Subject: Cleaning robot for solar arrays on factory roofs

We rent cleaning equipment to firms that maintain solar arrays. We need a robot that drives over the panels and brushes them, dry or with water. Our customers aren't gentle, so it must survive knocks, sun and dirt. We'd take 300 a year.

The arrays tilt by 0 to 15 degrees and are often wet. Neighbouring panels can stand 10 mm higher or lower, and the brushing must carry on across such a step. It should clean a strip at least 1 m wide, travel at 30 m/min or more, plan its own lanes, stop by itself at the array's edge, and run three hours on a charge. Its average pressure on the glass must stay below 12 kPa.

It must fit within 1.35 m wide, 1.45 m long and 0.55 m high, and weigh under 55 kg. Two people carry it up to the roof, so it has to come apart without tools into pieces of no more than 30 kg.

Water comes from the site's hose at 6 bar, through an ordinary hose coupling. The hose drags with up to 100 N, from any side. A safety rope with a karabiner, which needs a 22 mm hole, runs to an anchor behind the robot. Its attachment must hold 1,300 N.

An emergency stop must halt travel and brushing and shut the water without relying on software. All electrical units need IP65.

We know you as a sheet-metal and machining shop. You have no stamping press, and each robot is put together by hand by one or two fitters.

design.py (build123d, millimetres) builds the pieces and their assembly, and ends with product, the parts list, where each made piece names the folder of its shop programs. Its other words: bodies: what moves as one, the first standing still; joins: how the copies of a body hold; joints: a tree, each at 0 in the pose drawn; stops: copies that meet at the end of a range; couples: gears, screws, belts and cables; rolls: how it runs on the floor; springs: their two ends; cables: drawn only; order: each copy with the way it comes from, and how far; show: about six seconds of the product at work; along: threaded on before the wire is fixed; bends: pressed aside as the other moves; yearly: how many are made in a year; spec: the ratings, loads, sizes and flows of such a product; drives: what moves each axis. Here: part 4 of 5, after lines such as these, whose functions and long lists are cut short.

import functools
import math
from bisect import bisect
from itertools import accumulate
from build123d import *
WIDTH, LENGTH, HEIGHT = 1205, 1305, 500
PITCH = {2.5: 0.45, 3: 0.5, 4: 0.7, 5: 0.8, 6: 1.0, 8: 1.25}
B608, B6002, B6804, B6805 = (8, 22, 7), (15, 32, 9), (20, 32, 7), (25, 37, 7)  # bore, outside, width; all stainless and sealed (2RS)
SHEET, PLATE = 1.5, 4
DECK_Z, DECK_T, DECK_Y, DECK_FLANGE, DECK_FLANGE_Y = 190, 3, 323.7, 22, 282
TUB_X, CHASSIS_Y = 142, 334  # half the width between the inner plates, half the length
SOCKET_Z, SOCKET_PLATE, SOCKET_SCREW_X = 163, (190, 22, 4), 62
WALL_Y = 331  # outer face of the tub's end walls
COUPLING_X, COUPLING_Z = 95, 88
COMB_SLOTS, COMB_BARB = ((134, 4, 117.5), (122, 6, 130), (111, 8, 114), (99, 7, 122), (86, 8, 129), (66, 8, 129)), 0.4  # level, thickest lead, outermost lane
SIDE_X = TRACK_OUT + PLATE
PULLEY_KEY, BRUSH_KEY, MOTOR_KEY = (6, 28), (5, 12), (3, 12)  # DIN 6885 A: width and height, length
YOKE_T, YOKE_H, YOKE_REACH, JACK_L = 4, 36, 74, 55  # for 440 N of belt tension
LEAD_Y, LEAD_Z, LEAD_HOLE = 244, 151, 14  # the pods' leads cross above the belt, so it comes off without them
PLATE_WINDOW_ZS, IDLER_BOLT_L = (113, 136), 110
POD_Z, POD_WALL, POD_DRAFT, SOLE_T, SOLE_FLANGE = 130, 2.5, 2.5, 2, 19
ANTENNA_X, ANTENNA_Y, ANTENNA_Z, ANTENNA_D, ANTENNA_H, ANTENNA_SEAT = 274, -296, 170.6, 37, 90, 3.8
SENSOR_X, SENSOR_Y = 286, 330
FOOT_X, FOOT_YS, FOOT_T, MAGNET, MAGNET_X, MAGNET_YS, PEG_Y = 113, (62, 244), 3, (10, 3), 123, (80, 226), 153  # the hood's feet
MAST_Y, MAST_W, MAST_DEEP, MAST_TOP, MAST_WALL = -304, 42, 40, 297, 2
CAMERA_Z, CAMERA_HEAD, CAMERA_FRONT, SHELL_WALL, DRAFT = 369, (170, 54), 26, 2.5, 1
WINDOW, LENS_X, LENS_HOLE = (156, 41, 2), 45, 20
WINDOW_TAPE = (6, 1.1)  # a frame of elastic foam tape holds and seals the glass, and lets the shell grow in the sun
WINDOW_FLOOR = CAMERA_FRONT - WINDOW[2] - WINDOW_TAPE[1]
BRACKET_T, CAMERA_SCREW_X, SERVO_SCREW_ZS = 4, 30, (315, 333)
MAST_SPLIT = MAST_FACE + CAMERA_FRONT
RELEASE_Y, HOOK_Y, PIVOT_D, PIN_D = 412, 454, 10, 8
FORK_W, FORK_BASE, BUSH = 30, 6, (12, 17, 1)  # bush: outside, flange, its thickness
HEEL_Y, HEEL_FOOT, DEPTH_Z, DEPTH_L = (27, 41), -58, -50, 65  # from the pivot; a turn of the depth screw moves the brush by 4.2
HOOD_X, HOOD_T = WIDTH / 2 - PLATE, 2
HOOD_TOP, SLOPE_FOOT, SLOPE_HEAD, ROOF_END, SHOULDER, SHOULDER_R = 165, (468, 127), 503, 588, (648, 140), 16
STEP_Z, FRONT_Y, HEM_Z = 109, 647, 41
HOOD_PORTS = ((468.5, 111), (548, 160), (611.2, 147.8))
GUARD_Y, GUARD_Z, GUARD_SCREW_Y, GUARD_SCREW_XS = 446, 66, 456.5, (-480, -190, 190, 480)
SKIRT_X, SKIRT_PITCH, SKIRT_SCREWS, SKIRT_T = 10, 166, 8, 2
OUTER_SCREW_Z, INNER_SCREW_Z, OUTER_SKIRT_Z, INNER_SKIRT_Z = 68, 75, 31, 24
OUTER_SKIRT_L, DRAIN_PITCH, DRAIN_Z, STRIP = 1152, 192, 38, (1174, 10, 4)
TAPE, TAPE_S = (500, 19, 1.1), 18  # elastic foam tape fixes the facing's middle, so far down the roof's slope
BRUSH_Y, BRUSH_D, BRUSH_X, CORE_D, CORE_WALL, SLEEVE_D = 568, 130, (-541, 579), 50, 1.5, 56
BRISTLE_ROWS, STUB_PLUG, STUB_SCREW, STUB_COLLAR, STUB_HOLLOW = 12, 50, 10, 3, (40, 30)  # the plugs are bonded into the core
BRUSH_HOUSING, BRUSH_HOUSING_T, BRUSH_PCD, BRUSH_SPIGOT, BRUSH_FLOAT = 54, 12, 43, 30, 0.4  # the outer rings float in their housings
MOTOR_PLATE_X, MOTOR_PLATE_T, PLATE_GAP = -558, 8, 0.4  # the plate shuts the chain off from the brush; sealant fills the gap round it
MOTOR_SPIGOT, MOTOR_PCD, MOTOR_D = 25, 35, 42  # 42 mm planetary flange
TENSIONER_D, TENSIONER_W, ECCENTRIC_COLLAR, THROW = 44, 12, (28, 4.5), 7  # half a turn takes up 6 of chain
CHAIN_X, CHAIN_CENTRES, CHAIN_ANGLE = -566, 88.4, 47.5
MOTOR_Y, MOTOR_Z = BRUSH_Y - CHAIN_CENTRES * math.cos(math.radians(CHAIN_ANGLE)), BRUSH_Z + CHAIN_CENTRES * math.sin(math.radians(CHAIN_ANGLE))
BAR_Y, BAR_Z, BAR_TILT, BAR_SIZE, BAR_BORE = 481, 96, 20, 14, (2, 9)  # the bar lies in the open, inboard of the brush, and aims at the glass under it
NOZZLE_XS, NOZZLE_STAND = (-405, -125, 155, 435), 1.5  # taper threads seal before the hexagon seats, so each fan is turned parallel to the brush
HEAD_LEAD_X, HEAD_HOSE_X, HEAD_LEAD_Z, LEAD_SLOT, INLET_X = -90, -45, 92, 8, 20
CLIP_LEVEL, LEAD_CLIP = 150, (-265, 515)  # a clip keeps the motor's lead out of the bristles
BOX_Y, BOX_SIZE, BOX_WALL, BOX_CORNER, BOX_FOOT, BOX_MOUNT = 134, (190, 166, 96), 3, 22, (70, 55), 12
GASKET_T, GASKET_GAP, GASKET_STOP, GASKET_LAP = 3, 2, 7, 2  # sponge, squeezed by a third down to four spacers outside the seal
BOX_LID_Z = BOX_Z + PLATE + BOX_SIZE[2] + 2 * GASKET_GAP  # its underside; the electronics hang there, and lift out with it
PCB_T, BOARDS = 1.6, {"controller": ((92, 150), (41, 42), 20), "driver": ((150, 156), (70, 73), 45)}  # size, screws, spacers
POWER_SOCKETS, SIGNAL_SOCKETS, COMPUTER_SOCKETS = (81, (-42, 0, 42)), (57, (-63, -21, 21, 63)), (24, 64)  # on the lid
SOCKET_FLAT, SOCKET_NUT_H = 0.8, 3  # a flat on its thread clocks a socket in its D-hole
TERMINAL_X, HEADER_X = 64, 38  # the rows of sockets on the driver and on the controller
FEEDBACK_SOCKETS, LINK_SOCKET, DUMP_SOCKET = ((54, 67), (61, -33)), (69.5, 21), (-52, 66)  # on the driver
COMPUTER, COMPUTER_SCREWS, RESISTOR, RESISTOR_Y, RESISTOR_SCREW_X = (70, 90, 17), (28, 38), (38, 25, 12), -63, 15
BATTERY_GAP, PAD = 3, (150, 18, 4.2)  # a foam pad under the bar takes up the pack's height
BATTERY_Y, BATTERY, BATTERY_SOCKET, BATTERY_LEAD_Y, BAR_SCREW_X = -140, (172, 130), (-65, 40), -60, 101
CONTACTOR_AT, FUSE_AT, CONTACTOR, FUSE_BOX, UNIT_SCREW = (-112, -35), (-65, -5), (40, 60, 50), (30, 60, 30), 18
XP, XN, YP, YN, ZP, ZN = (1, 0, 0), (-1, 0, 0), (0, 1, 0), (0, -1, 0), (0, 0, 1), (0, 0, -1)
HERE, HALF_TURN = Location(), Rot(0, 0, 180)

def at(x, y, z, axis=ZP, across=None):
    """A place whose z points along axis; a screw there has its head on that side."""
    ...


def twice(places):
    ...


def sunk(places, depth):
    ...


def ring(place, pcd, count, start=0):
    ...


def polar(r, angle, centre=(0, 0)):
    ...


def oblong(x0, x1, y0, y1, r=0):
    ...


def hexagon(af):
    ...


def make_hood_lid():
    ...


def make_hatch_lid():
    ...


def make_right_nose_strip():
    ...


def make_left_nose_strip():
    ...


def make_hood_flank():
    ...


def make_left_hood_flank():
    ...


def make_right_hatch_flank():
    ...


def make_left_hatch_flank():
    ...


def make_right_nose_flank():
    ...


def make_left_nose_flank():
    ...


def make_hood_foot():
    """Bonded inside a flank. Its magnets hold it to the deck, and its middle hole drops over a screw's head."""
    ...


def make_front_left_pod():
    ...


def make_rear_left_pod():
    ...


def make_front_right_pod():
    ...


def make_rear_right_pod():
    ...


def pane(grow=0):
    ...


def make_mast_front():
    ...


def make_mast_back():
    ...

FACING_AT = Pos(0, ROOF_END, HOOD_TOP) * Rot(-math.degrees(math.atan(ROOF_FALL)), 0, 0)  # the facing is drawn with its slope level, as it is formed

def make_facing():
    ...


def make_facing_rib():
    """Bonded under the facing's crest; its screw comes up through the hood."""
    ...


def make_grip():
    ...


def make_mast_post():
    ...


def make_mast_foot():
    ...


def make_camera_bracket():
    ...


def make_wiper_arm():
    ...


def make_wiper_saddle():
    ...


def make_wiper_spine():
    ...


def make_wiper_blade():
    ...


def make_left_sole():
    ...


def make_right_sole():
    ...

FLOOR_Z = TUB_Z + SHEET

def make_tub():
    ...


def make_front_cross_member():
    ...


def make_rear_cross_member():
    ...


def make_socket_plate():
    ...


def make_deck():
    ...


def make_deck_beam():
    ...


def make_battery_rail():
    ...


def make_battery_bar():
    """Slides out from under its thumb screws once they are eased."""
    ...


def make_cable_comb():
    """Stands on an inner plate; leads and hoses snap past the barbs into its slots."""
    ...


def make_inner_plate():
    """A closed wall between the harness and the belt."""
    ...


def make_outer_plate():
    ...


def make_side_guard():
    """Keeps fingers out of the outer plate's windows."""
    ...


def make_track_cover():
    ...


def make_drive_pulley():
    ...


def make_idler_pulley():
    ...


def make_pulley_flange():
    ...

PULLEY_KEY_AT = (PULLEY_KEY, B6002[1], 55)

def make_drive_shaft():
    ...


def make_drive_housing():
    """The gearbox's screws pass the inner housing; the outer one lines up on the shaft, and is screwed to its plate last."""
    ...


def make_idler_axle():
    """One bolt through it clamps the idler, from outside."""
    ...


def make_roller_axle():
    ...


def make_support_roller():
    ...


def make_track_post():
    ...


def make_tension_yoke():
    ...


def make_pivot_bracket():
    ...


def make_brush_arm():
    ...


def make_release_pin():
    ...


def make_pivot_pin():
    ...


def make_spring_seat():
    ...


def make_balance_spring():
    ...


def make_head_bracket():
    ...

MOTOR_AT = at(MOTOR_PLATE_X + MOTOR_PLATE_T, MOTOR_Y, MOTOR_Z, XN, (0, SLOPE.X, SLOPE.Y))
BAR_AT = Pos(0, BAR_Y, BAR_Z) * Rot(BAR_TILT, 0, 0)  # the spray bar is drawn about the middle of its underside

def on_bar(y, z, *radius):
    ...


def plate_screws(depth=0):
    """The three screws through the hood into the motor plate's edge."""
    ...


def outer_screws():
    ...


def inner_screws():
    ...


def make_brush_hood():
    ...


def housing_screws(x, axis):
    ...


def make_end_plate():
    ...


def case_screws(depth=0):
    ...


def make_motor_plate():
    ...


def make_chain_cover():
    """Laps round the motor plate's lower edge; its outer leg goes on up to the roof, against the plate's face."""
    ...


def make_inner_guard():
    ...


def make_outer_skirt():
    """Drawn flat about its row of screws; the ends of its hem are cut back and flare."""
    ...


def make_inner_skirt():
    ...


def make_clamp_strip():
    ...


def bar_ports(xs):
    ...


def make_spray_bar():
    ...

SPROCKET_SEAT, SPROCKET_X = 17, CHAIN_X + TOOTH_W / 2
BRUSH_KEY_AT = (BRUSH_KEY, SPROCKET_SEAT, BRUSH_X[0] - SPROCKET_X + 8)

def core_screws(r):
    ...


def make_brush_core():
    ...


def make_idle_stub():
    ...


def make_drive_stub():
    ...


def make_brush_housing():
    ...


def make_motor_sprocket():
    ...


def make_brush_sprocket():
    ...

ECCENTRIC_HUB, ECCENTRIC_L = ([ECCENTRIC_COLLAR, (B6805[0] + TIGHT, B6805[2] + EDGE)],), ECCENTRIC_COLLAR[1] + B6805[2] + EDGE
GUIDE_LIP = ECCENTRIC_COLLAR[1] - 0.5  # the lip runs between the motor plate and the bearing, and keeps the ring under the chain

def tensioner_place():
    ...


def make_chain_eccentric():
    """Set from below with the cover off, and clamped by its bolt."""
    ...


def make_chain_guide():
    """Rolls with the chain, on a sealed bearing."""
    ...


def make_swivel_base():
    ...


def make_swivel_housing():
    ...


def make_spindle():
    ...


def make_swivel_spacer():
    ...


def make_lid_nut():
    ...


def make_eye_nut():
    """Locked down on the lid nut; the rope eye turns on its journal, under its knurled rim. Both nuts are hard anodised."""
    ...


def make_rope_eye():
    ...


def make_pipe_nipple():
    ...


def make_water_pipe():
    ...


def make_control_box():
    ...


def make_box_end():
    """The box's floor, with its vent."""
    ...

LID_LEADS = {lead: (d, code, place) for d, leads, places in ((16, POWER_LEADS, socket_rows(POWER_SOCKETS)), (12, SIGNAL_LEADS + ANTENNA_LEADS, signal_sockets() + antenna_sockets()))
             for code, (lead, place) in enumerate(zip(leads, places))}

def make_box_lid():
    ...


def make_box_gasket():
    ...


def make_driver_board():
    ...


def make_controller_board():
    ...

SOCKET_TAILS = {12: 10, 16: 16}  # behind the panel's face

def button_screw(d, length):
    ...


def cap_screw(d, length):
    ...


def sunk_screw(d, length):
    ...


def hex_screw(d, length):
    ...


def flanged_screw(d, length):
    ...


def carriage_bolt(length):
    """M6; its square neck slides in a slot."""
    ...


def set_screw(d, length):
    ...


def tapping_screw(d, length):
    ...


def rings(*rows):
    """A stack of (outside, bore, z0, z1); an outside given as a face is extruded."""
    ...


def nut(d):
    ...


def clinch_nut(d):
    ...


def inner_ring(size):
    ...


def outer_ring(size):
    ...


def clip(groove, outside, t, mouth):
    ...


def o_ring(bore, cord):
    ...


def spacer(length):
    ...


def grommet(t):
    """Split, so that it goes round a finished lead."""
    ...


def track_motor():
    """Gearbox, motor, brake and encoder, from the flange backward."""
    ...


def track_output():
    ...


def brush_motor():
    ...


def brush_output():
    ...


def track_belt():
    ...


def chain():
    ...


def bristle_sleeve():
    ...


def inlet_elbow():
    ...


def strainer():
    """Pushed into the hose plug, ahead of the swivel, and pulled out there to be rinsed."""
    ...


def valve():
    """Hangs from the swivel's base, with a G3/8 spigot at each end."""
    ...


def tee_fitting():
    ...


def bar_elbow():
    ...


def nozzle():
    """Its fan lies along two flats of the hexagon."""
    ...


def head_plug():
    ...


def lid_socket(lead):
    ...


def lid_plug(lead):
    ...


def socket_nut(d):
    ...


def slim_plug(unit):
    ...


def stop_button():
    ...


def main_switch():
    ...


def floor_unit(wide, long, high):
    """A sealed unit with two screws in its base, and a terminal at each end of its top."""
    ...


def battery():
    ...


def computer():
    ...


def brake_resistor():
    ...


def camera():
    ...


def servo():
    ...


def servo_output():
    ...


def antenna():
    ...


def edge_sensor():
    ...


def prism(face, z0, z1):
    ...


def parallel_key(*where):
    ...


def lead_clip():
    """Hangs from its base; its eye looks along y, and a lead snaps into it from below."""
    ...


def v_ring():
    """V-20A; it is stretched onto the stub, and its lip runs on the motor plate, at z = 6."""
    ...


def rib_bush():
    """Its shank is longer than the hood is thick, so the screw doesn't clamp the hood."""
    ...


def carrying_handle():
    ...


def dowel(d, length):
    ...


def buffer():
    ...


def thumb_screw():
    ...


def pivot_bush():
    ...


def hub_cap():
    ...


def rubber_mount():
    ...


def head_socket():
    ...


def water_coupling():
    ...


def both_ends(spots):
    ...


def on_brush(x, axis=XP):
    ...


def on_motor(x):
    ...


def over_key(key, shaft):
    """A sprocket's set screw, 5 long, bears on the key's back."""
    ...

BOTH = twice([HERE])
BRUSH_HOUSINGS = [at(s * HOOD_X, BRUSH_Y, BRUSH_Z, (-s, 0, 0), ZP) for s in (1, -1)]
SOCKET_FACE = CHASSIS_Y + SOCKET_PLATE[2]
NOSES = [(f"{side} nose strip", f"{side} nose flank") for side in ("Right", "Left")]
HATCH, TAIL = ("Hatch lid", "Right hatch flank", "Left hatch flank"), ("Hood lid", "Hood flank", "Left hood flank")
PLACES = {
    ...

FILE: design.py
    "Guard grommet": twice([at(x, GUARD_Y, HEAD_LEAD_Z, YN) for x in (HEAD_LEAD_X, HEAD_HOSE_X)]),
    "Inner skirt": twice([at(0, GUARD_Y + SHEET + SKIRT_T, INNER_SCREW_Z, YN)]),
    "Clamp strip": twice([at(0, FRONT_Y - HOOD_T - SKIRT_T, OUTER_SCREW_Z, YN), at(0, GUARD_Y + SHEET + SKIRT_T + STRIP[2], INNER_SCREW_Z, YN)]),
    "Skirt screw": twice(outer_screws() + inner_screws()),
    "Spray bar": twice([BAR_AT]),
    "Bar plug": twice(sunk(both_ends([on_bar(*BAR_BORE)]), PLATE + 14)),
    "Lead clip": twice([at(*LEAD_CLIP, HOOD_TOP - HOOD_T, ZP, YP)]),
    "Nozzle": twice([BAR_AT * p for p in sunk(bar_ports(NOZZLE_XS), -NOZZLE_STAND)]),
    "Bar elbow": twice([BAR_AT * p * HALF_TURN for p in bar_ports([INLET_X])]),
    "End plate": twice([Pos(HOOD_X, 0, 0), Pos(-HOOD_X - PLATE, 0, 0)]),
    "End screw": twice(both_ends(HOOD_PORTS)),
    "Bar screw": twice(both_ends([on_bar(*BAR_BORE)])),
    "Brush housing": twice(BRUSH_HOUSINGS),
    "Bearing screw": twice(housing_screws(WIDTH / 2, XP) + housing_screws(-WIDTH / 2, XN)),
    "Brush outer ring": twice(sunk(BRUSH_HOUSINGS, B6002[2] - BRUSH_HOUSING_T)),
    "Brush inner ring": twice(sunk(BRUSH_HOUSINGS, B6002[2] - BRUSH_HOUSING_T)),
    "Brush core": twice([on_brush(BRUSH_X[0])]),
    "Bristle sleeve": twice([on_brush(BRUSH_X[0])]),
    "Idle stub": twice([on_brush(BRUSH_X[1])]),
    "Drive stub": twice([on_brush(BRUSH_X[0], XN)]),
    "Stub seal": twice([on_brush(BRUSH_X[0] - STUB_COLLAR, XN)]),
    "Core screw": twice([on_brush(BRUSH_X[0]) * p for p in core_screws(CORE_D / 2)]),
    "Motor plate": BOTH,
    "Plate screw": twice(plate_screws()),
    "Brush motor": twice([MOTOR_AT]),
    "Brush output": twice([on_motor(MOTOR_PLATE_X + MOTOR_PLATE_T)]),
    "Motor screw": twice(ring(MOTOR_AT * Pos(0, 0, MOTOR_PLATE_T), MOTOR_PCD, 4)),
    "Motor sprocket": twice([on_motor(SPROCKET_X)]),
    "Brush sprocket": twice([on_brush(SPROCKET_X, XN)]),
    "Brush key": twice([on_brush(BRUSH_X[0], XN)]),
    "Motor set screw": twice([on_motor(SPROCKET_X) * over_key(MOTOR_KEY, 8)]),
    "Brush set screw": twice([on_brush(SPROCKET_X, XN) * over_key(BRUSH_KEY, SPROCKET_SEAT)]),
    "Chain": twice([on_brush(CHAIN_X, XN) * HALF_TURN]),
    "Chain eccentric": twice([tensioner_place()]),
    "Guide outer ring": twice([tensioner_place() * Pos(0, 0, ECCENTRIC_COLLAR[1])]),
    "Guide inner ring": twice([tensioner_place() * Pos(0, 0, ECCENTRIC_COLLAR[1])]),
    "Chain guide": twice([tensioner_place() * Pos(0, 0, ECCENTRIC_COLLAR[1] - GUIDE_LIP)]),
    "Eccentric bolt": twice([tensioner_place() * Pos(THROW, 0, ECCENTRIC_L)]),
    "Chain cover": BOTH,
    "Case screw": twice(case_screws(SHEET)),
}


def copies(name, piece):
    return [place * piece for place in PLACES[name]]


if __name__ == "__main__":
    assembly = Compound(children=[
        *copies("Tub", make_tub()),  # Tub
        *copies("Tub nut", clinch_nut(4)),  # Tub nut
        *copies("Battery rail", make_battery_rail()),  # Battery rail
        *copies("Rail nut", clinch_nut(4)),  # Rail nut
        *copies("Floor screw", button_screw(4, 6)),  # Floor screw
        *copies("Contactor", floor_unit(*CONTACTOR)),  # Contactor
        *copies("Fuse box", floor_unit(*FUSE_BOX)),  # Fuse box
        *copies("Rubber mount", rubber_mount()),  # Rubber mount
        *copies("Main switch", main_switch()),  # Main switch
        *copies("Panel nut", rings((27, 22, 0, 5))),  # Panel nut
        *copies("Water coupling", water_coupling()),  # Water coupling
        *copies("Coupling nut", nut(16)),  # Coupling nut
        *copies("Rear cross member", make_rear_cross_member()),  # Rear cross member
        *copies("Front cross member", make_front_cross_member()),  # Front cross member
        *copies("Pivot bracket", make_pivot_bracket()),  # Pivot bracket
        *copies("Fork screw", button_screw(4, 12)),  # Fork screw
        *copies("Buffer", buffer()),  # Buffer
        *copies("Socket plate", make_socket_plate()),  # Socket plate
        *copies("Thumb screw", thumb_screw()),  # Thumb screw
        *copies("Head socket", head_socket()),  # Head socket
        *copies("Head socket nut", socket_nut(16)),  # Head socket nut
        *copies("Head plug", head_plug()),  # Head plug
        *copies("Wall screw", button_screw(3, 8)),  # Wall screw
        *copies("Member screw", button_screw(5, 16)),  # Member screw
        *copies("Side screw", button_screw(4, 8)),  # Side screw
        *copies("Deck side screw", button_screw(4, 10)),  # Deck side screw
        *copies("Deck nut", clinch_nut(4)),  # Deck nut
        *copies("Deck", make_deck()),  # Deck
        *copies("Deck screw", button_screw(4, 8)),  # Deck screw
        *copies("Ledge screw", sunk_screw(3, 6)),  # Ledge screw
        *copies("Deck beam", make_deck_beam()),  # Deck beam
        *copies("Beam nut", clinch_nut(5)),  # Beam nut
        *copies("Beam screw", button_screw(5, 12)),  # Beam screw
        *copies("Deck magnet", rings((MAGNET[0], 0, 0, MAGNET[1]))),  # Deck magnet
        *copies("Hood peg", button_screw(4, 6)),  # Hood peg
        *copies("Stop button", stop_button()),  # Stop button
        *copies("Battery", battery()),  # Battery
        *copies("Battery plug", prism(oblong(-12.02, 12.02, -6.02, 6.02, 3), -10, 16)),  # Battery plug
        *copies("Battery bar", make_battery_bar()),  # Battery bar
        *copies("Battery pad", prism(oblong(-PAD[0] / 2, PAD[0] / 2, -PAD[1] / 2, PAD[1] / 2), -PAD[2], 0)),  # Battery pad
        *copies("Cable comb", make_cable_comb()),  # Cable comb
        *copies("Comb screw", tapping_screw(4.2, 16)),  # Comb screw
        *copies("Control box", make_control_box()),  # Control box
        *copies("Box gasket", make_box_gasket()),  # Box gasket
        *copies("Gasket stop", rings((GASKET_STOP, 4.3, 0, GASKET_GAP))),  # Gasket stop
        *copies("Box end", make_box_end()),  # Box end
        *copies("Box vent", rings((12, 0, -6, 0), (hexagon(17), 0, 0, 6))),  # Box vent
        *copies("Box lid", make_box_lid()),  # Box lid
        *copies("Box screw", button_screw(4, 16)),  # Box screw
        *copies("Supply socket", lid_socket("Supply")),  # Supply socket
        *copies("Supply plug", lid_plug("Supply")),  # Supply plug
        *copies("Front brush socket", lid_socket("Front brush")),  # Front brush socket
        *copies("Front brush plug", lid_plug("Front brush")),  # Front brush plug
        *copies("Right track socket", lid_socket("Right track")),  # Right track socket
        *copies("Right track plug", lid_plug("Right track")),  # Right track plug
        *copies("Left track socket", lid_socket("Left track")),  # Left track socket
        *copies("Left track plug", lid_plug("Left track")),  # Left track plug
        *copies("Rear brush socket", lid_socket("Rear brush")),  # Rear brush socket
        *copies("Rear brush plug", lid_plug("Rear brush")),  # Rear brush plug
        *copies("Valve socket", lid_socket("Valve")),  # Valve socket
        *copies("Valve plug", lid_plug("Valve")),  # Valve plug
        *copies("Front left edge socket", lid_socket("Front left edge")),  # Front left edge socket
        *copies("Front left edge plug", lid_plug("Front left edge")),  # Front left edge plug
        *copies("Gauge socket", lid_socket("Gauge")),  # Gauge socket
        *copies("Gauge plug", lid_plug("Gauge")),  # Gauge plug
        *copies("Contactor socket", lid_socket("Contactor")),  # Contactor socket
        *copies("Contactor plug", lid_plug("Contactor")),  # Contactor plug
        *copies("Rear left edge socket", lid_socket("Rear left edge")),  # Rear left edge socket
        *copies("Rear left edge plug", lid_plug("Rear left edge")),  # Rear left edge plug
        *copies("Front right edge socket", lid_socket("Front right edge")),  # Front right edge socket
        *copies("Front right edge plug", lid_plug("Front right edge")),  # Front right edge plug
        *copies("Wiper socket", lid_socket("Wiper")),  # Wiper socket
        *copies("Wiper plug", lid_plug("Wiper")),  # Wiper plug
        *copies("Stop socket", lid_socket("Stop")),  # Stop socket
        *copies("Stop plug", lid_plug("Stop")),  # Stop plug
        *copies("Rear right edge socket", lid_socket("Rear right edge")),  # Rear right edge socket
        *copies("Rear right edge plug", lid_plug("Rear right edge")),  # Rear right edge plug
        *copies("Camera socket", lid_socket("Camera")),  # Camera socket
        *copies("Camera plug", lid_plug("Camera")),  # Camera plug
        *copies("Left antenna socket", lid_socket("Left antenna")),  # Left antenna socket
        *copies("Left antenna plug", lid_plug("Left antenna")),  # Left antenna plug
        *copies("Right antenna socket", lid_socket("Right antenna")),  # Right antenna socket
        *copies("Right antenna plug", lid_plug("Right antenna")),  # Right antenna plug
        *copies("Power socket nut", socket_nut(16)),  # Power socket nut
        *copies("Signal socket nut", socket_nut(12)),  # Signal socket nut
        *copies("Driver board", make_driver_board()),  # Driver board
        *copies("Controller board", make_controller_board()),  # Controller board
        *copies("Controller spacer", spacer(BOARDS["controller"][2])),  # Controller spacer
        *copies("Driver spacer", spacer(BOARDS["driver"][2])),  # Driver spacer
        *copies("Board screw", button_screw(3, 6)),  # Board screw
        *copies("Computer", computer()),  # Computer
        *copies("Computer screw", button_screw(3, 8)),  # Computer screw
        *copies("Brake resistor", brake_resistor()),  # Brake resistor
        *copies("Lid screw", button_screw(3, 8)),  # Lid screw
        *copies("Mount screw", button_screw(4, 8)),  # Mount screw
        *copies("Inner plate", make_inner_plate()),  # Inner plate
        *copies("Outer plate", make_outer_plate()),  # Outer plate
        *copies("Side guard", make_side_guard()),  # Side guard
        *copies("Side guard screw", button_screw(4, 6)),  # Side guard screw
        *copies("Carrying handle", carrying_handle()),  # Carrying handle
        *copies("Handle nut", clinch_nut(6)),  # Handle nut
        *copies("Handle screw", cap_screw(6, 20)),  # Handle screw
        *copies("Track motor", track_motor()),  # Track motor
        *copies("Track output", track_output()),  # Track output
        *copies("Drive housing", make_drive_housing()),  # Drive housing
        *copies("Gearbox screw", button_screw(5, 20)),  # Gearbox screw
        *copies("Housing screw", button_screw(5, 12)),  # Housing screw
        *copies("Drive outer ring", outer_ring(B6805)),  # Drive outer ring
        *copies("Drive inner ring", inner_ring(B6805)),  # Drive inner ring
        *copies("Drive shaft", make_drive_shaft()),  # Drive shaft
        *copies("Pulley key", parallel_key(*PULLEY_KEY_AT)),  # Pulley key
        *copies("Drive pulley", make_drive_pulley()),  # Drive pulley
        *copies("Idler pulley", make_idler_pulley()),  # Idler pulley
        *copies("Pulley flange", make_pulley_flange()),  # Pulley flange
        *copies("Flange screw", button_screw(4, 12)),  # Flange screw
        *copies("Idler axle", make_idler_axle()),  # Idler axle
        *copies("Idler outer ring", outer_ring(B6002)),  # Idler outer ring
        *copies("Idler inner ring", inner_ring(B6002)),  # Idler inner ring
        *copies("Tension yoke", make_tension_yoke()),  # Tension yoke
        *copies("Track post", make_track_post()),  # Track post
        *copies("Jack screw", hex_screw(6, JACK_L)),  # Jack screw
        *copies("Jack nut", nut(6)),  # Jack nut
        *copies("Axle screw", flanged_screw(6, 16)),  # Axle screw
        *copies("Idler bolt", carriage_bolt(IDLER_BOLT_L)),  # Idler bolt
        *copies("Idler nut", rings((14.2, 6, 0, 1.1), (hexagon(10), 6, 1.1, 7.3))),  # Idler nut
        *copies("Roller axle", make_roller_axle()),  # Roller axle
        *copies("Support roller", make_support_roller()),  # Support roller
        *copies("Roller outer ring", outer_ring(B608)),  # Roller outer ring
        *copies("Roller inner ring", inner_ring(B608)),  # Roller inner ring
        *copies("Roller spacer", rings((12, 8.2, 0, 18))),  # Roller spacer
        *copies("Roller screw", sunk_screw(4, 12)),  # Roller screw
        *copies("Track belt", track_belt()),  # Track belt
        *copies("Track cover", make_track_cover()),  # Track cover
        *copies("Cover nut", clinch_nut(4)),  # Cover nut
        *copies("Cover screw", sunk_screw(4, 8)),  # Cover screw
        *copies("Hub cap", hub_cap()),  # Hub cap
        *copies("Lead tube", rings((LEAD_HOLE, LEAD_HOLE - 2, TUB_X - 1 - SIDE_X, 0))),  # Lead tube
        *copies("Left sole", make_left_sole()),  # Left sole
        *copies("Right sole", make_right_sole()),  # Right sole
        *copies("Sole screw", button_screw(4, 6)),  # Sole screw
        *copies("Edge sensor", edge_sensor()),  # Edge sensor
        *copies("Sensor nut", nut(18)),  # Sensor nut
        *copies("Front left pod", make_front_left_pod()),  # Front left pod
        *copies("Rear left pod", make_rear_left_pod()),  # Rear left pod
        *copies("Front right pod", make_front_right_pod()),  # Front right pod
        *copies("Rear right pod", make_rear_right_pod()),  # Rear right pod
        *copies("Pod screw", tapping_screw(4.2, 22)),  # Pod screw
        *copies("Nose screw", button_screw(3, 6)),  # Nose screw
        *copies("Antenna", antenna()),  # Antenna
        *copies("Antenna nut", nut(12)),  # Antenna nut
        *copies("Mast foot", make_mast_foot()),  # Mast foot
        *copies("Mast post", make_mast_post()),  # Mast post
        *copies("Post screw", sunk_screw(4, 16)),  # Post screw
        *copies("Foot screw", button_screw(4, 12)),  # Foot screw
        *copies("Mast grommet", grommet(PLATE)),  # Mast grommet
        *copies("Camera bracket", make_camera_bracket()),  # Camera bracket
        *copies("Bracket screw", button_screw(4, 16)),  # Bracket screw
        *copies("Camera", camera()),  # Camera
        *copies("Wiper servo", servo()),  # Wiper servo
        *copies("Servo output", servo_output()),  # Servo output
        *copies("Camera screw", button_screw(3, 10)),  # Camera screw
        *copies("Camera end plug", slim_plug("camera")),  # Camera end plug
        *copies("Servo end plug", slim_plug("servo")),  # Servo end plug
        *copies("Mast front", make_mast_front()),  # Mast front
        *copies("Mast back", make_mast_back()),  # Mast back
        *copies("Window tape", prism(pane() - pane(-WINDOW_TAPE[0]), WINDOW_FLOOR, WINDOW_FLOOR + WINDOW_TAPE[1])),  # Window tape
        *copies("Window", prism(pane(), CAMERA_FRONT - WINDOW[2], CAMERA_FRONT)),  # Window
        *copies("Shell screw", tapping_screw(2.9, 22)),  # Shell screw
        *copies("Wiper arm", make_wiper_arm()),  # Wiper arm
        *copies("Wiper saddle", make_wiper_saddle()),  # Wiper saddle
        *copies("Wiper spine", make_wiper_spine()),  # Wiper spine
        *copies("Wiper blade", make_wiper_blade()),  # Wiper blade
        *copies("Wiper screw", button_screw(3, 6)),  # Wiper screw
        *copies("Hood flank", make_hood_flank()),  # Hood flank
        *copies("Hood lid", make_hood_lid()),  # Hood lid
        *copies("Left hood flank", make_left_hood_flank()),  # Left hood flank
        *copies("Hatch lid", make_hatch_lid()),  # Hatch lid
        *copies("Right hatch flank", make_right_hatch_flank()),  # Right hatch flank
        *copies("Left hatch flank", make_left_hatch_flank()),  # Left hatch flank
        *copies("Right nose strip", make_right_nose_strip()),  # Right nose strip
        *copies("Left nose strip", make_left_nose_strip()),  # Left nose strip
        *copies("Right nose flank", make_right_nose_flank()),  # Right nose flank
        *copies("Left nose flank", make_left_nose_flank()),  # Left nose flank
        *copies("Hood foot", make_hood_foot()),  # Hood foot
        *copies("Foot magnet", rings((MAGNET[0], 0, 0, MAGNET[1]))),  # Foot magnet
        *copies("Lid nut", make_lid_nut()),  # Lid nut
        *copies("Rope eye", make_rope_eye()),  # Rope eye
        *copies("Eye nut", make_eye_nut()),  # Eye nut
        *copies("Swivel base", make_swivel_base()),  # Swivel base
        *copies("Swivel housing", make_swivel_housing()),  # Swivel housing
        *copies("Swivel nut", clinch_nut(5)),  # Swivel nut
        *copies("Swivel screw", button_screw(5, 25)),  # Swivel screw
        *copies("Spindle", make_spindle()),  # Spindle
        *copies("Swivel outer ring", outer_ring(B6804)),  # Swivel outer ring
        *copies("Swivel inner ring", inner_ring(B6804)),  # Swivel inner ring
        *copies("Swivel spacer", make_swivel_spacer()),  # Swivel spacer
        *copies("Circlip", clip(19, 23.6, 1.2, 4)),  # Circlip
        *copies("Swivel seal", o_ring(11, 2)),  # Swivel seal
        *copies("Pipe seal", rings((18, 12, 0, 7.2))),  # Pipe seal
        *copies("Pipe nipple", make_pipe_nipple()),  # Pipe nipple
        *copies("Water pipe", make_water_pipe()),  # Water pipe
        *copies("Inlet elbow", inlet_elbow()),  # Inlet elbow
        *copies("Strainer", strainer()),  # Strainer
        *copies("Water valve", valve()),  # Water valve
        *copies("Water tee", tee_fitting()),  # Water tee
        *copies("Brush arm", make_brush_arm()),  # Brush arm
        *copies("Pivot bush", pivot_bush()),  # Pivot bush
        *copies("Pivot pin", make_pivot_pin()),  # Pivot pin
        *copies("Pivot clip", clip(8, 16, 1, 6.5)),  # Pivot clip
        *copies("Depth screw", hex_screw(6, DEPTH_L)),  # Depth screw
        *copies("Depth nut", nut(6)),  # Depth nut
        *copies("Balance spring", make_balance_spring()),  # Balance spring
        *copies("Spring seat", make_spring_seat()),  # Spring seat
        *copies("Seat nut", nut(6)),  # Seat nut
        *copies("Release pin", make_release_pin()),  # Release pin
        *copies("Release nut", rings((12, 6, 0, 12), (12, 0, 12, 18), (15, 0, 18, 28))),  # Release nut
        *copies("Brush hood", make_brush_hood()),  # Brush hood
        *copies("Hood nut", clinch_nut(5)),  # Hood nut
        *copies("Head bracket", make_head_bracket()),  # Head bracket
        *copies("Head screw", button_screw(5, 12)),  # Head screw
        *copies("Hook pin", dowel(PIN_D, FORK_W)),  # Hook pin
        *copies("Facing", make_facing()),  # Facing
        *copies("Facing tape", prism(oblong(-TAPE[0] / 2, TAPE[0] / 2, TAPE_S, TAPE_S + TAPE[1]), 0, TAPE[2])),  # Facing tape
        *copies("Facing rib", make_facing_rib()),  # Facing rib
        *copies("Rib bush", rib_bush()),  # Rib bush
        *copies("Rib screw", tapping_screw(4.2, 16)),  # Rib screw
        *copies("Grip", make_grip()),  # Grip
        *copies("Grip screw", tapping_screw(4.2, 13)),  # Grip screw
        *copies("Outer skirt", make_outer_skirt()),  # Outer skirt
        *copies("Inner guard", make_inner_guard()),  # Inner guard
        *copies("Guard screw", button_screw(4, 6)),  # Guard screw
        *copies("Guard grommet", grommet(SHEET)),  # Guard grommet
        *copies("Inner skirt", make_inner_skirt()),  # Inner skirt
        *copies("Clamp strip", make_clamp_strip()),  # Clamp strip
        *copies("Skirt screw", button_screw(4, 8)),  # Skirt screw
        *copies("Spray bar", make_spray_bar()),  # Spray bar
        *copies("Bar plug", set_screw(6, 6)),  # Bar plug
        *copies("Lead clip", lead_clip()),  # Lead clip
        *copies("Nozzle", nozzle()),  # Nozzle
        *copies("Bar elbow", bar_elbow()),  # Bar elbow
        *copies("End plate", make_end_plate()),  # End plate
        *copies("End screw", button_screw(5, 16)),  # End screw
        *copies("Bar screw", button_screw(6, 16)),  # Bar screw
        *copies("Brush housing", make_brush_housing()),  # Brush housing
        *copies("Bearing screw", button_screw(4, 14)),  # Bearing screw
        *copies("Brush outer ring", outer_ring(B6002)),  # Brush outer ring
        *copies("Brush inner ring", inner_ring(B6002)),  # Brush inner ring
        *copies("Brush core", make_brush_core()),  # Brush core
        *copies("Bristle sleeve", bristle_sleeve()),  # Bristle sleeve
        *copies("Idle stub", make_idle_stub()),  # Idle stub
        *copies("Drive stub", make_drive_stub()),  # Drive stub
        *copies("Stub seal", v_ring()),  # Stub seal
        *copies("Core screw", cap_screw(5, 12)),  # Core screw
        *copies("Motor plate", make_motor_plate()),  # Motor plate
        *copies("Plate screw", button_screw(4, 10)),  # Plate screw
        *copies("Brush motor", brush_motor()),  # Brush motor
        *copies("Brush output", brush_output()),  # Brush output
        *copies("Motor screw", hex_screw(4, 16)),  # Motor screw
        *copies("Motor sprocket", make_motor_sprocket()),  # Motor sprocket
        *copies("Brush sprocket", make_brush_sprocket()),  # Brush sprocket
        *copies("Brush key", parallel_key(*BRUSH_KEY_AT)),  # Brush key
        *copies("Motor set screw", set_screw(4, 5)),  # Motor set screw
        *copies("Brush set screw", set_screw(4, 5)),  # Brush set screw
        *copies("Chain", chain()),  # Chain
        *copies("Chain eccentric", make_chain_eccentric()),  # Chain eccentric
        *copies("Guide outer ring", outer_ring(B6805)),  # Guide outer ring
        *copies("Guide inner ring", inner_ring(B6805)),  # Guide inner ring
        *copies("Chain guide", make_chain_guide()),  # Chain guide
        *copies("Eccentric bolt", hex_screw(6, 20)),  # Eccentric bolt
        *copies("Chain cover", make_chain_cover()),  # Chain cover
        *copies("Case screw", button_screw(4, 8)),  # Case screw
    ])


# ---------------------------------------------------------------- the product

SHEET_AL, MILLED, EXTRUDED = "aluminium 5052-H32", "aluminium 6061-T6", "aluminium 6063-T6"
BLACK, YELLOW, GLOSS, BARE, STEEL, RUBBER = "black paint", "#e8c000 paint", "black plastic", "aluminium", "stainless steel", "black rubber"
TRACK_DRIVE = "brushless gear motor 48 V 100 W, planetary 30:1, with brake, Hall sensors and encoder, IP65"
BRUSH_DRIVE = "brushless gear motor 48 V 100 W, planetary 8:1, with Hall sensors, IP65"
WIPER_DRIVE = "sealed micro servo 5 V, 0.25 N m, with a socket"


def made(name, material, finish, **more):
    return {name: {"folder": name.lower().replace(" ", "_"), "material": material, "finish": finish, **more}}


STAINLESS_PARTS = ("ISO", "DIN", "TAPPING", "CLINCH", "BEARING")  # the robot works wet and outdoors: its standard fasteners (A2) and bearings are stainless


def bought(name, what, finish=None, grams=None, **more):
    standard = {"finish": STEEL} if what.startswith(STAINLESS_PARTS) else {}
    return {name: {"bought": what, **({"finish": finish, "grams": grams} if grams else standard), **more}}


def spot(vector):
    return [round(v, 3) + 0.0 for v in vector]


def thread(d, place, length, pitch=None, male=False):
    """A thread that runs from place against its axis."""
    return {"male": male, "d": d, "pitch": pitch or PITCH[d], "from": spot(place.position), "to": spot((place * Pos(0, 0, -length)).position)}


def spacer_threads(board):
    return [thread(3, HERE, 7), thread(3, at(0, 0, -BOARDS[board][2], ZN), 7)]


def bought_connectors(leads, poles, finish, socket_grams, plug_grams):
    pieces = {}
    for lead in leads:
        d, code, _ = LID_LEADS[lead]
        kind = f"{poles}, coding {chr(ord('A') + code)}, IP67"
        pieces |= bought(f"{lead} socket", f"panel socket M{d} with a flat and an O-ring, {kind}", finish, socket_grams, threads=[thread(d, HERE, PLATE + SOCKET_NUT_H + 1, 1.5, male=True)])
        pieces |= bought(f"{lead} plug", f"angled push-pull plug, size {d}, {kind}", GLOSS, plug_grams)
    return pieces


def bought_socket_nut(name, d):
    return bought(name, f"lock nut M{d} x 1.5", STEEL, {12: 2, 16: 3}[d], material="brass", threads=[thread(d, Pos(0, 0, SOCKET_NUT_H), SOCKET_NUT_H, 1.5)])


FLOOR_THREADS = [thread(4, at(0, s * UNIT_SCREW, 0, ZN), 8) for s in (-1, 1)]


def share(name, *picks):
    """The copies of a piece; each pick (k, n) keeps the k-th of n equal shares."""
    found = [f"{name}-{k + 1}" for k in range(len(PLACES[name]))]
    for k, n in picks:
        found = found[k * len(found) // n:(k + 1) * len(found) // n]
    return found


def shares(names, *picks):
    return [copy for name in names for copy in share(name, *picks)]


def place_of(copy):
    name, number = copy.rsplit("-", 1)
    return PLACES[name][int(number) - 1]


def joined(how, guests, hosts):
    """Shares the guests out evenly among their hosts."""
    return [[guest, hosts[k * len(hosts) // len(guests)], how] for k, guest in enumerate(guests)]


def turned_way(way, side):
    return spot(Vector(way).rotate(Axis.Z, 180 * side))


def put(items, way, travel, side=0):
    return [{"put": items, "from": turned_way(way, side), "travel": travel}]


def fit(items, travel=30, sign=1):
    """Steps that bring each copy in along its own axis."""
    ways = {}
    for copy in items:
        ways.setdefault(tuple(spot(Plane(place_of(copy)).z_dir * sign)), []).append(copy)
    return [{"put": same, "from": list(way), "travel": travel} for way, same in ways.items()]


def first(*items):
    return [{"put": list(items)}]


def group(name, steps, way, travel, side=0):
    return [{"group": name, "steps": steps}, *put([f"@{name}"], way, travel, side)]


def bearing(kind, *picks):
    return shares((f"{kind} outer ring", f"{kind} inner ring"), *picks)


def hinge(name, on, point, axis, side=0, **more):
    return {"name": name, "type": "hinge", "on": on, "moves": name, "at": turned_way(point, side), "axis": turned_way(axis, side), **more}


SIDES, ENDS = ("right", "left"), ("rear", "front")

TRACK_BODIES = {name: parts for k, side in enumerate(SIDES) for name, parts in {
    f"{side} track": shares(("Track output", "Drive shaft", "Pulley key", "Drive pulley", "Drive inner ring"), (k, 2)) + shares(("Pulley flange", "Flange screw"), (k, 2), (0, 2)),
    f"{side} idler": shares(("Idler pulley", "Idler outer ring"), (k, 2)) + shares(("Pulley flange", "Flange screw"), (k, 2), (1, 2)),
    **{f"{side} roller {n + 1}": shares(("Support roller", "Roller outer ring"), (k, 2), (n, 3)) for n in range(3)},
}.items()}
HEAD_BODIES = {name: parts for k, end in enumerate(ENDS) for name, parts in {
    f"{end} head": shares(("Brush arm", "Pivot bush", "Depth screw", "Depth nut", "Spring seat", "Seat nut", "Release pin", "Release nut", "Brush hood", "Hood nut", "Head bracket", "Head screw", "Hook pin", "Facing", "Facing tape", "Facing rib",
                           "Rib bush", "Rib screw", "Grip", "Grip screw", "Outer skirt", "Inner guard", "Guard screw", "Guard grommet", "Inner skirt", "Clamp strip", "Skirt screw", "Spray bar", "Bar plug", "Lead clip", "Nozzle", "Bar elbow",
                           "End plate", "End screw", "Bar screw", "Brush housing", "Bearing screw", "Brush outer ring", "Motor plate", "Plate screw", "Brush motor", "Motor screw", "Chain", "Chain eccentric", "Guide inner ring",
                           "Eccentric bolt", "Chain cover", "Case screw"), (k, 2)),
    f"{end} brush": shares(("Brush core", "Bristle sleeve", "Idle stub", "Drive stub", "Stub seal", "Brush key", "Core screw", "Brush inner ring", "Brush sprocket", "Brush set screw"), (k, 2)),
    f"{end} brush motor": shares(("Brush output", "Motor sprocket", "Motor set screw"), (k, 2)),
    f"{end} chain guide": shares(("Chain guide", "Guide outer ring"), (k, 2)),
}.items()}


def track_unit(k):
    """The order in which a track unit is built and bolted on."""
    side, own = SIDES[k], lambda name, *picks: share(name, (k, 2), *picks)
    inner, outer = (0, 2), (1, 2)
    flanges = lambda wheel: [*fit(own("Pulley flange", wheel)), *fit(own("Flange screw", wheel))]
    wheel = [*first(*own("Drive shaft")), *put(own("Pulley key"), YP, 20, k), *put(own("Drive pulley"), XP, 90, k), *flanges(inner),
             *put(bearing("Drive", (k, 2), inner), XN, 20, k), *put(bearing("Drive", (k, 2), outer), XP, 20, k)]  # each bearing is pressed onto the shaft by its inner ring, and slides into its housing after
    idler = [*first(*own("Idler axle")), *put(own("Idler pulley"), XP, 90, k), *put(bearing("Idler", (k, 2), inner), XN, 40, k), *put(bearing("Idler", (k, 2), outer), XP, 40, k), *flanges(outer)]
    roller = lambda n: [*first(*own("Roller axle", (n, 3))), *put(own("Support roller", (n, 3)), XP, 90, k), *put(bearing("Roller", (k, 2), (n, 3), inner), XN, 40, k), *put(bearing("Roller", (k, 2), (n, 3), outer), XP, 40, k),
                        *fit(own("Roller spacer", (n, 3), inner))]
    roller_on = lambda n: [*group(f"{side} roller unit {n + 1}", roller(n), XP, 100, k), *fit(own("Roller screw", inner, (n, 3))), *fit(own("Roller spacer", (n, 3), outer))]  # gripped by the bare journal while it is screwed
    posts = [*first(*own("Track post", inner)), *group(f"{side} jack screw", [*first(*own("Jack screw")), *fit(own("Jack nut"), 50, -1)], YN, 50, k)]
    steps = [*first(*own("Inner plate")), *put(own("Cable comb"), XN, 20, k), *fit(own("Comb screw")), *fit(own("Lead tube"), 20), *put(own("Track motor") + own("Track output"), XN, 50, k), *fit(own("Drive housing", inner)), *fit(own("Gearbox screw")),
             *group(f"{side} drive wheel", wheel, XP, 40, k),
             *group(f"{side} jack", posts, XP, 100, k), *fit(own("Axle screw", inner, inner)), *put(own("Track post", outer), XP, 100, k), *fit(own("Axle screw", inner, outer)),
             *group(f"{side} idler wheel", [*idler, *put(own("Tension yoke"), YN, 160, k)], XP, 100, k), *fit(own("Idler bolt"), 115), *(step for n in range(3) for step in roller_on(n)),
             {"put": own("Track belt"), "in_place": "wound"}, *group(f"{side} cover", [*first(*own("Track cover")), *fit(own("Cover nut"), 10)], XP, 100, k), *fit(own("Cover screw", inner)),
             *put(own("Drive housing", outer), XP, 20, k), *group(f"{side} outer plate", [*first(*own("Outer plate")), *fit(own("Handle nut"), 10)], XP, 20, k),
             *fit(own("Axle screw", outer) + own("Roller screw", outer) + own("Cover screw", outer)), *fit(own("Housing screw")),
             *fit(own("Hub cap") + own("Idler nut")), *put(own("Side guard"), XP, 20, k), *fit(own("Side guard screw")), *fit(own("Carrying handle")), *fit(own("Handle screw"), 60)]
    return [*group(f"{side} track unit", steps, XP, 220, k), *fit(own("Member screw") + own("Side screw"), 110)]


def brush_head(k):
    """The order in which a brush head is built, and hung on its arms."""
    end, own = ENDS[k], lambda name, *picks: share(name, (k, 2), *picks)
    idle, driven = (0, 2), (1, 2)
    arm = lambda n: [*first(*own("Brush arm", (n, 2))), *fit(own("Pivot bush", (n, 2))), *fit(own("Spring seat", (n, 2)), 35, -1), *fit(own("Seat nut", (n, 2))),
                     *group(f"{end} depth stop {n + 1}", [*first(*own("Depth screw", (n, 2))), *fit(own("Depth nut", (n, 2)), 65, -1)], YP, 65, k)]
    facing = [*first(*own("Facing")), *put(own("Facing rib"), ZN, 30)]
    bar = [*first(*own("Spray bar")), *fit(own("Bar plug") + own("Nozzle") + own("Bar elbow"))]
    guide = [*first(*own("Chain guide")), *put(bearing("Guide", (k, 2)), XN, 20, k)]
    motor = [*first(*own("Motor plate")), *put(own("Brush motor") + own("Brush output"), XP, 40, k), *fit(own("Motor screw")), *fit(own("Motor sprocket")), *fit(own("Motor set screw")),
             *group(f"{end} tensioner", [*first(*own("Chain eccentric")), *group(f"{end} guide", guide, XN, 20, k)], XN, 20, k), *fit(own("Eccentric bolt"))]
    brush = [*first(*own("Brush core")), *put(own("Bristle sleeve"), XP, 1130, k), *fit(own("Idle stub") + own("Drive stub"), 60), *fit(own("Core screw"), 60), *fit(own("Stub seal"), 60),
             *put(own("Brush key"), (0, *polar(1, -CHAIN_ANGLE)), 20, k), *put(bearing("Brush", (k, 2), idle), XP, 20, k)]  # each bearing is pressed onto its stub by its inner ring; the housings slide on after
    plate = lambda n: [*first(*own("End plate", n)), *fit(own("Brush housing", n)), *fit(own("Bearing screw", n))]
    steps = [*first(*own("Brush hood")), *fit(own("Hood nut"), 10), *put(own("Lead clip"), ZN, 20), *fit(own("Head bracket")), *fit(own("Head screw"), 70), *fit(own("Hook pin"), 40),
             *fit(own("Facing tape")), *group(f"{end} facing", facing, Plane(FACING_AT).z_dir, 30, k), *fit(own("Rib bush")), *fit(own("Rib screw")), *put(own("Grip"), ZP, 30), *fit(own("Grip screw")),
             *fit(own("Outer skirt")), *fit(own("Clamp strip", (0, 2))), *fit(own("Skirt screw", (0, 2))), *group(f"{end} motor", motor, XN, 210, k), *fit(own("Plate screw")), *group(f"{end} spray", bar, XP, 1210, k),
             *put(own("Inner guard"), YN, 60, k), *fit(own("Guard screw")), *fit(own("Guard grommet")), *put(own("Inner skirt"), ZN, 30), *put(own("Clamp strip", (1, 2)), ZN, 60), *fit(own("Skirt screw", (1, 2))),
             *group(f"{end} roller", brush, XP, 1210, k), *fit(own("Brush sprocket"), 40), *fit(own("Brush set screw")), *put(bearing("Brush", (k, 2), driven), XN, 20, k),
             {"put": own("Chain"), "in_place": "wound"}, *put(own("Chain cover"), ZN, 120), *fit(own("Case screw")),
             *group(f"{end} idle end", plate(idle), XP, 20, k), *group(f"{end} driven end", plate(driven), XN, 20, k), *fit(own("End screw") + own("Bar screw"))]
    return [*fit(own("Balance spring")), *(step for n in range(2) for step in group(f"{end} arm {n + 1}", arm(n), YP, 50, k)), *fit(own("Pivot pin"), 40), *put(own("Pivot clip"), ZP, 20), *fit(own("Head plug"), 15),
            *group(f"{end} brush head", steps, YP, 80, k), *fit(own("Release pin"), 45), *fit(own("Release nut"), 15)]


def cross_unit(k):
    own = lambda name: share(name, (k, 2))
    steps = [*first(f"{ENDS[k].title()} cross member-1"), *put(own("Pivot bracket"), YP, 40, k), *fit(own("Fork screw")), *fit(own("Buffer"), 40, -1), *put(own("Socket plate"), YP, 20, k),
             *fit(share("Thumb screw", (k, 3)) + own("Head socket")), *fit(own("Head socket nut"))]
    return [*group(f"{ENDS[k]} cross member", steps, ZP, 30), *fit(own("Wall screw"))]


def pod_unit(k):
    side, own = ("left", "right")[k], lambda name, *picks: share(name, (k, 2), *picks)
    front = [*first(f"Front {side} pod-1"), *fit(own("Antenna")), *fit(own("Antenna nut"), 50)]
    sensor = lambda n: group(f"{side} sensor {n + 1}", [*first(*own("Edge sensor", (n, 2))), *fit(share("Sensor nut", (0, 2), (k, 2), (n, 2)), 30, -1)], ZP, 30)
    steps = [*first(f"{side.title()} sole-1"), *sensor(0), *sensor(1), *fit(share("Sensor nut", (1, 2), (k, 2))), *group(f"{side} front pod", front, ZP, 50), *put([f"Rear {side} pod-1"], ZP, 50),
             *fit(own("Pod screw")), *fit(own("Nose screw"))]
    return [*group(f"{side} pods", steps, XN, 60, k), *fit(own("Sole screw"))]


def hood_unit(names, k):
    """The hatch or the tail: a lid between two flanks, each on its foot."""
    foot = lambda n: group(f"hood foot {2 * k + n + 1}", [*first(*share("Hood foot", (k, 2), (n, 2))), *fit(share("Foot magnet", (k, 2), (n, 2)), 10)], ZN, 10)
    return [*first(f"{names[0]}-1"), *put([f"{name}-1" for name in names[1:]], ZN, 70), *foot(0), *foot(1)]


LID_SOCKETS, LID_PLUGS = ([f"{lead} {part}" for lead in LID_LEADS] for part in ("socket", "plug"))
LID_UNIT = [*first("Box lid-1"), *fit(shares(LID_SOCKETS)), *fit(shares(("Power socket nut", "Signal socket nut")), 20, -1),
            *put(shares(("Computer", "Brake resistor", "Controller spacer", "Driver spacer")), ZN, 30), *fit(shares(("Computer screw", "Lid screw"))),
            *fit(["Controller board-1"], 40), *fit(share("Board screw", (0, 2))), *fit(["Driver board-1"]), *fit(share("Board screw", (1, 2)))]  # each board's leads are plugged while it lies open
CONTROL_UNIT = [*first("Box end-1"), *fit(["Box vent-1"]), *fit(share("Rubber mount"), 20, -1), *fit(share("Mount screw")), *fit(["Box gasket-1"]), *fit(share("Gasket stop", (0, 2))), *fit(["Control box-1"]), *fit(share("Box screw", (0, 2))),
                *fit(["Box gasket-2"]), *fit(share("Gasket stop", (1, 2))), *group("box lid", LID_UNIT, ZP, 90), *fit(share("Box screw", (1, 2)))]
SWIVEL_UNIT = [*first("Swivel housing-1"), *put(["Spindle-1"], ZP, 100), *put(bearing("Swivel", (0, 2)), ZN, 70), *put(["Swivel spacer-1"], ZN, 70), *put(bearing("Swivel", (1, 2)), ZN, 40),
               *put(["Circlip-1"], ZN, 25), *put(["Swivel seal-1"], ZN, 10), *put(["Swivel base-1"], ZN, 30)]
DECK_UNIT = [*first("Deck-1"), *fit(share("Deck nut"), 10), *group("beam", [*first("Deck beam-1"), *fit(shares(("Swivel nut", "Beam nut")), 10)], ZN, 40), *fit(shares(("Beam screw", "Deck magnet", "Hood peg"))),
             *group("swivel", SWIVEL_UNIT, ZP, 40), *fit(share("Swivel screw")), *put(["Water valve-1"], ZN, 20), *fit(["Water tee-1"]), *fit(["Stop button-1"], 45), *fit(["Panel nut-2"], 40)]
MAST_UNIT = [*first("Mast post-1"), *group("foot", [*first("Mast foot-1"), *fit(["Mast grommet-1"])], ZN, 10), *fit(share("Post screw")), *put(["Camera bracket-1"], ZP, 20), *fit(share("Bracket screw")), *put(["Camera-1"], YN, 40), *put(["Wiper servo-1", "Servo output-1"], YN, 40),
             *fit(share("Camera screw")), *fit(["Camera end plug-1", "Servo end plug-1"]), *fit(["Mast front-1"], 40), *fit(["Mast back-1"]), *fit(share("Shell screw")), *fit(["Window tape-1"]), *fit(["Window-1"]),
             *group("wiper arm", [*first("Wiper arm-1"), *(step for name in ("saddle", "spine", "blade") for step in fit([f"Wiper {name}-1"], 10, -1))], YN, 20), *fit(["Wiper screw-1"])]
PIPE_UNIT = [*first("Water pipe-1"), *fit(share("Pipe nipple")), *fit(["Inlet elbow-1"]), *fit(["Strainer-1"], 45)]
ORDER = [*first("Tub-1"), *fit(share("Tub nut"), 10), *(step for k in range(4) for step in group(f"rail {k + 1}", [*first(*share("Battery rail", (k, 4))), *fit(share("Rail nut", (k, 4)), 10)], ZP, 160)),
         *fit(shares(("Contactor", "Fuse box")), 100), *fit(share("Floor screw")[:-4]), *fit(["Main switch-1", *share("Water coupling")], 45), *fit(["Panel nut-1", *share("Coupling nut")], 40),
         *cross_unit(0), *cross_unit(1), *track_unit(0), *track_unit(1),
         *group("deck", DECK_UNIT, ZP, 100), *fit(shares(("Deck screw", "Deck side screw", "Ledge screw"))),
         *group("control box", CONTROL_UNIT, ZP, 170), *fit(share("Floor screw")[-4:]), *fit(shares(LID_PLUGS)), *group("mast", MAST_UNIT, ZP, 30), *fit(share("Foot screw")),
         *pod_unit(0), *pod_unit(1), *brush_head(0), *brush_head(1),
         *(step for strip, flank in NOSES for step in group(strip.lower(), [*first(f"{strip}-1"), *put([f"{flank}-1"], ZN, 40)], ZP, 40)),
         *group("hood", hood_unit(TAIL, 1), ZP, 100), *fit(["Lid nut-1"], 50), *fit(["Rope eye-1"], 50), *fit(["Eye nut-1"], 50), *fit(["Pipe seal-1"]), *group("pipe", PIPE_UNIT, ZP, 30),
         *fit(["Battery-1"], 170), *fit(["Battery plug-1"]), *group("bar", [*first("Battery bar-1"), *put(["Battery pad-1"], ZN, 10)], ZP, 30), *fit(share("Thumb screw", (2, 3))), *group("hatch", hood_unit(HATCH, 0), ZP, 80)]


def cable(d, points, side=0, head_from=None, finish=RUBBER):
    """A lead through these corners, bent on a little over three diameters; from the corner head_from on, it rides on the brush head."""
    spots, through = [Vector(*p) for p in points], []
    for k, here in enumerate(spots):
        body = f"{ENDS[side]} head" if head_from is not None and k >= head_from else "chassis"
        before, after = (here - spots[k - 1]).normalized() if k else None, (spots[k + 1] - here).normalized() if k + 1 < len(spots) else None
        lead = 3.4 * d * math.tan(math.radians(before.get_angle(after)) / 2) if before and after else 0
        through += [[body, turned_way(here + way * (s * lead), side), turned_way(way, side)] for s, way in ((-1, before), (1, after)) if way]
    return {"d": d, "finish": finish, "through": through}


def from_plug(rows, s, k, lane, level, run=None):
    """The first corners of a lead: its plug on the box's lid, and its way out and down beside the box. s is -1 on the left, 1 on the right."""
    (reach, rise), y = PLUG_ENDS[rows is SIGNAL_SOCKETS], BOX_Y + rows[1][k]
    return [(s * (rows[0] + reach), y, LID_TOP + rise), (s * lane, y, LID_TOP + rise), (s * (run or lane), y, level)]


def from_signal(s, k, lane):
    return from_plug(SIGNAL_SOCKETS, s, k, LANES[lane], SIGNAL_Z)


def from_computer(x, s, lane, behind):
    (reach, rise), y = PLUG_ENDS[1], BOX_Y + COMPUTER_SOCKETS[1]
    return [(x, y + reach, LID_TOP + rise), (x, y + reach + behind, LID_TOP + rise), (s * LANES[lane], y + reach + behind, LID_TOP + rise), (s * LANES[lane], y + reach + behind, SIGNAL_Z)]


def pod_leads(s):
    """On one side: to the front edge sensor, the antenna and the rear edge sensor. Their slim plugs at the pods' end pass the tubes."""
    sensor = lambda end: [(s * SENSOR_X, end * (SENSOR_Y - 34), POD_Z + 18), (s * SENSOR_X, end * (SENSOR_Y - 14), POD_Z + 18)]
    over = lambda lane, y, x: [(s * LANES[lane], 40 - LEAD_Y, SIGNAL_Z), (s * LANES[lane], y, LEAD_Z), (s * x, y, LEAD_Z)]
    return [cable(4, [*from_signal(s, 0, 3), *over(3, 2.5 - LEAD_Y, 272), *sensor(-1)]),
            cable(3, [*from_computer(s * COMPUTER_SOCKETS[0], s, 2, 13), *over(2, -2.5 - LEAD_Y, 260), (s * ANTENNA_X, ANTENNA_Y + 22, POD_Z + 11), (s * ANTENNA_X, ANTENNA_Y, POD_Z + 11), (s * ANTENNA_X, ANTENNA_Y, ANTENNA_Z - 13)]),
            cable(4, [*from_plug(SIGNAL_SOCKETS, s, 3, 123, LEAD_Z)[:2], (s * 123, LEAD_Y, LEAD_Z), (s * 259, LEAD_Y, LEAD_Z), (s * 259, LEAD_Y + 32, LEAD_Z - 2), *sensor(1)])]


def pigtail(d, start, board, socket, plug=10, mouth=6):
    """Inside the box: from corners (x, y, depth under the lid) past a board's edge, and round to the mouth of a socket (x, y) on its face. Its cores lie side by side."""
    face = BOARDS[board][2] + PCB_T
    low = face + plug + 3.4 * d
    return cable(d, [(x, BOX_Y + y, BOX_LID_Z - deep) for x, y, deep in (*start, (*start[-1][:2], low), (*socket, low), (*socket, face + mouth))])


def box_leads():
    x, (front, middle, rear), tail = POWER_SOCKETS[0] + 2, POWER_SOCKETS[1], SOCKET_TAILS[16] - PLATE  # the cores leave a socket on its outer side
    motors = [(s, y, terminal, feedback) for s in (-1, 1) for y, terminal, feedback in zip((front, middle), (front - 2, middle + 2), FEEDBACK_SOCKETS)]
    return [*(pigtail(3, [(s * (x + 2), s * y, tail)], "driver", (s * TERMINAL_X, s * terminal), 22, 15.5) for s, y, terminal, _ in motors),
            *(pigtail(2, [(s * (x + 1), s * (y - math.copysign(4, fy)), tail)], "driver", (s * fx, -s * fy)) for s, y, _, (fx, fy) in motors),
            pigtail(3, [(-x - 2, front, tail)], "driver", (-TERMINAL_X, front - 6.5), 28, 10.5),
            pigtail(2, [(x, rear, tail)], "driver", (TERMINAL_X + 2, rear + 1)),
            pigtail(2, [(-RESISTOR[0] / 2, RESISTOR_Y + 10, 9), (-x, RESISTOR_Y + 10, 9)], "driver", (DUMP_SOCKET[0], -DUMP_SOCKET[1]), 32, 15.5),
            pigtail(2, [(HEADER_X, 0, 28), (HEADER_X, 0, 38.5), (x + 2, -LINK_SOCKET[1], 38.5)], "driver", (LINK_SOCKET[0], -LINK_SOCKET[1])),
            pigtail(2, [(-COMPUTER[0] / 2, 0, 9), (-HEADER_X - 15, 0, 9)], "controller", (-HEADER_X, 0)),
            *(pigtail(2, [(s * SIGNAL_SOCKETS[0], y, SOCKET_TAILS[12] - PLATE)], "controller", (s * HEADER_X, y)) for s in (-1, 1) for y in SIGNAL_SOCKETS[1]),
            *(cable(2, [(s * COMPUTER_SOCKETS[0], BOX_Y + y, BOX_LID_Z - deep) for y, deep in ((COMPUTER_SOCKETS[1], SOCKET_TAILS[12] - PLATE), (COMPUTER_SOCKETS[1], 14), (COMPUTER[1] / 2, 14))]) for s in (-1, 0, 1))]


def up_the_mast(x, z):
    return [(x / 3, MAST_Y, z), (x / 3, MAST_Y, 230), (x, MAST_LANE, 270)]


def head_leads(k):
    """From the chassis to a head: the brush motor's lead and the water hose, each with a loop for the swing."""
    plug_y, inlet = SOCKET_FACE + 23, on_bar(0, -10)
    return [cable(6, [(0, plug_y, SOCKET_Z - 24), (0, plug_y, 68), (HEAD_LEAD_X, 395, 58), (HEAD_LEAD_X, 420, HEAD_LEAD_Z), (HEAD_LEAD_X, 460, HEAD_LEAD_Z), (HEAD_LEAD_X, 497, 84), (LEAD_CLIP[0] + 45, LEAD_CLIP[1], CLIP_LEVEL),
                      (LEAD_CLIP[0] - 45, LEAD_CLIP[1], CLIP_LEVEL), (-370, MOTOR_Y, MOTOR_Z), (MOTOR_PLATE_X + 158, MOTOR_Y, MOTOR_Z)], k, 3),
            cable(8, [(COUPLING_X, WALL_Y + 18, COUPLING_Z), (COUPLING_X, 392, COUPLING_Z), (25, 398, 112), (HEAD_HOSE_X, 404, HEAD_LEAD_Z), (HEAD_HOSE_X, 452, HEAD_LEAD_Z), (HEAD_HOSE_X, *inlet), (INLET_X - 18, *inlet)], k, 3, HOSE)]


LID_TOP, PLUG_ENDS, HOSE = BOX_LID_Z + PLATE, ((24, 23), (20, 20)), "blue plastic"  # where a power lead and a signal lead leave their plugs
LANES, HOSE_LANE = (104, 108.5, 113, 117.5), 108  # where the signal leads and the hoses run along the tub
SIGNAL_Z, BRUSH_LEAD_Z, TEE_Z, TRACK_LEAD_Z = (z for z, _, _ in COMB_SLOTS[:4])  # every long run lies in a slot of the combs
MAST_LANE = MAST_SPLIT + BRACKET_T + 4.2
PACK_X, PACK_Y, PACK_Z = BATTERY_SOCKET[0], BATTERY_Y + BATTERY_SOCKET[1] + 6, DECK_Z + 8  # where the leads leave the battery's plug
(FUSE_X, FUSE_Y), FUSE_Z, (RELAY_X, RELAY_Y), RELAY_Z = FUSE_AT, FLOOR_Z + FUSE_BOX[2] + 4.5, CONTACTOR_AT, FLOOR_Z + CONTACTOR[2] + 4.5
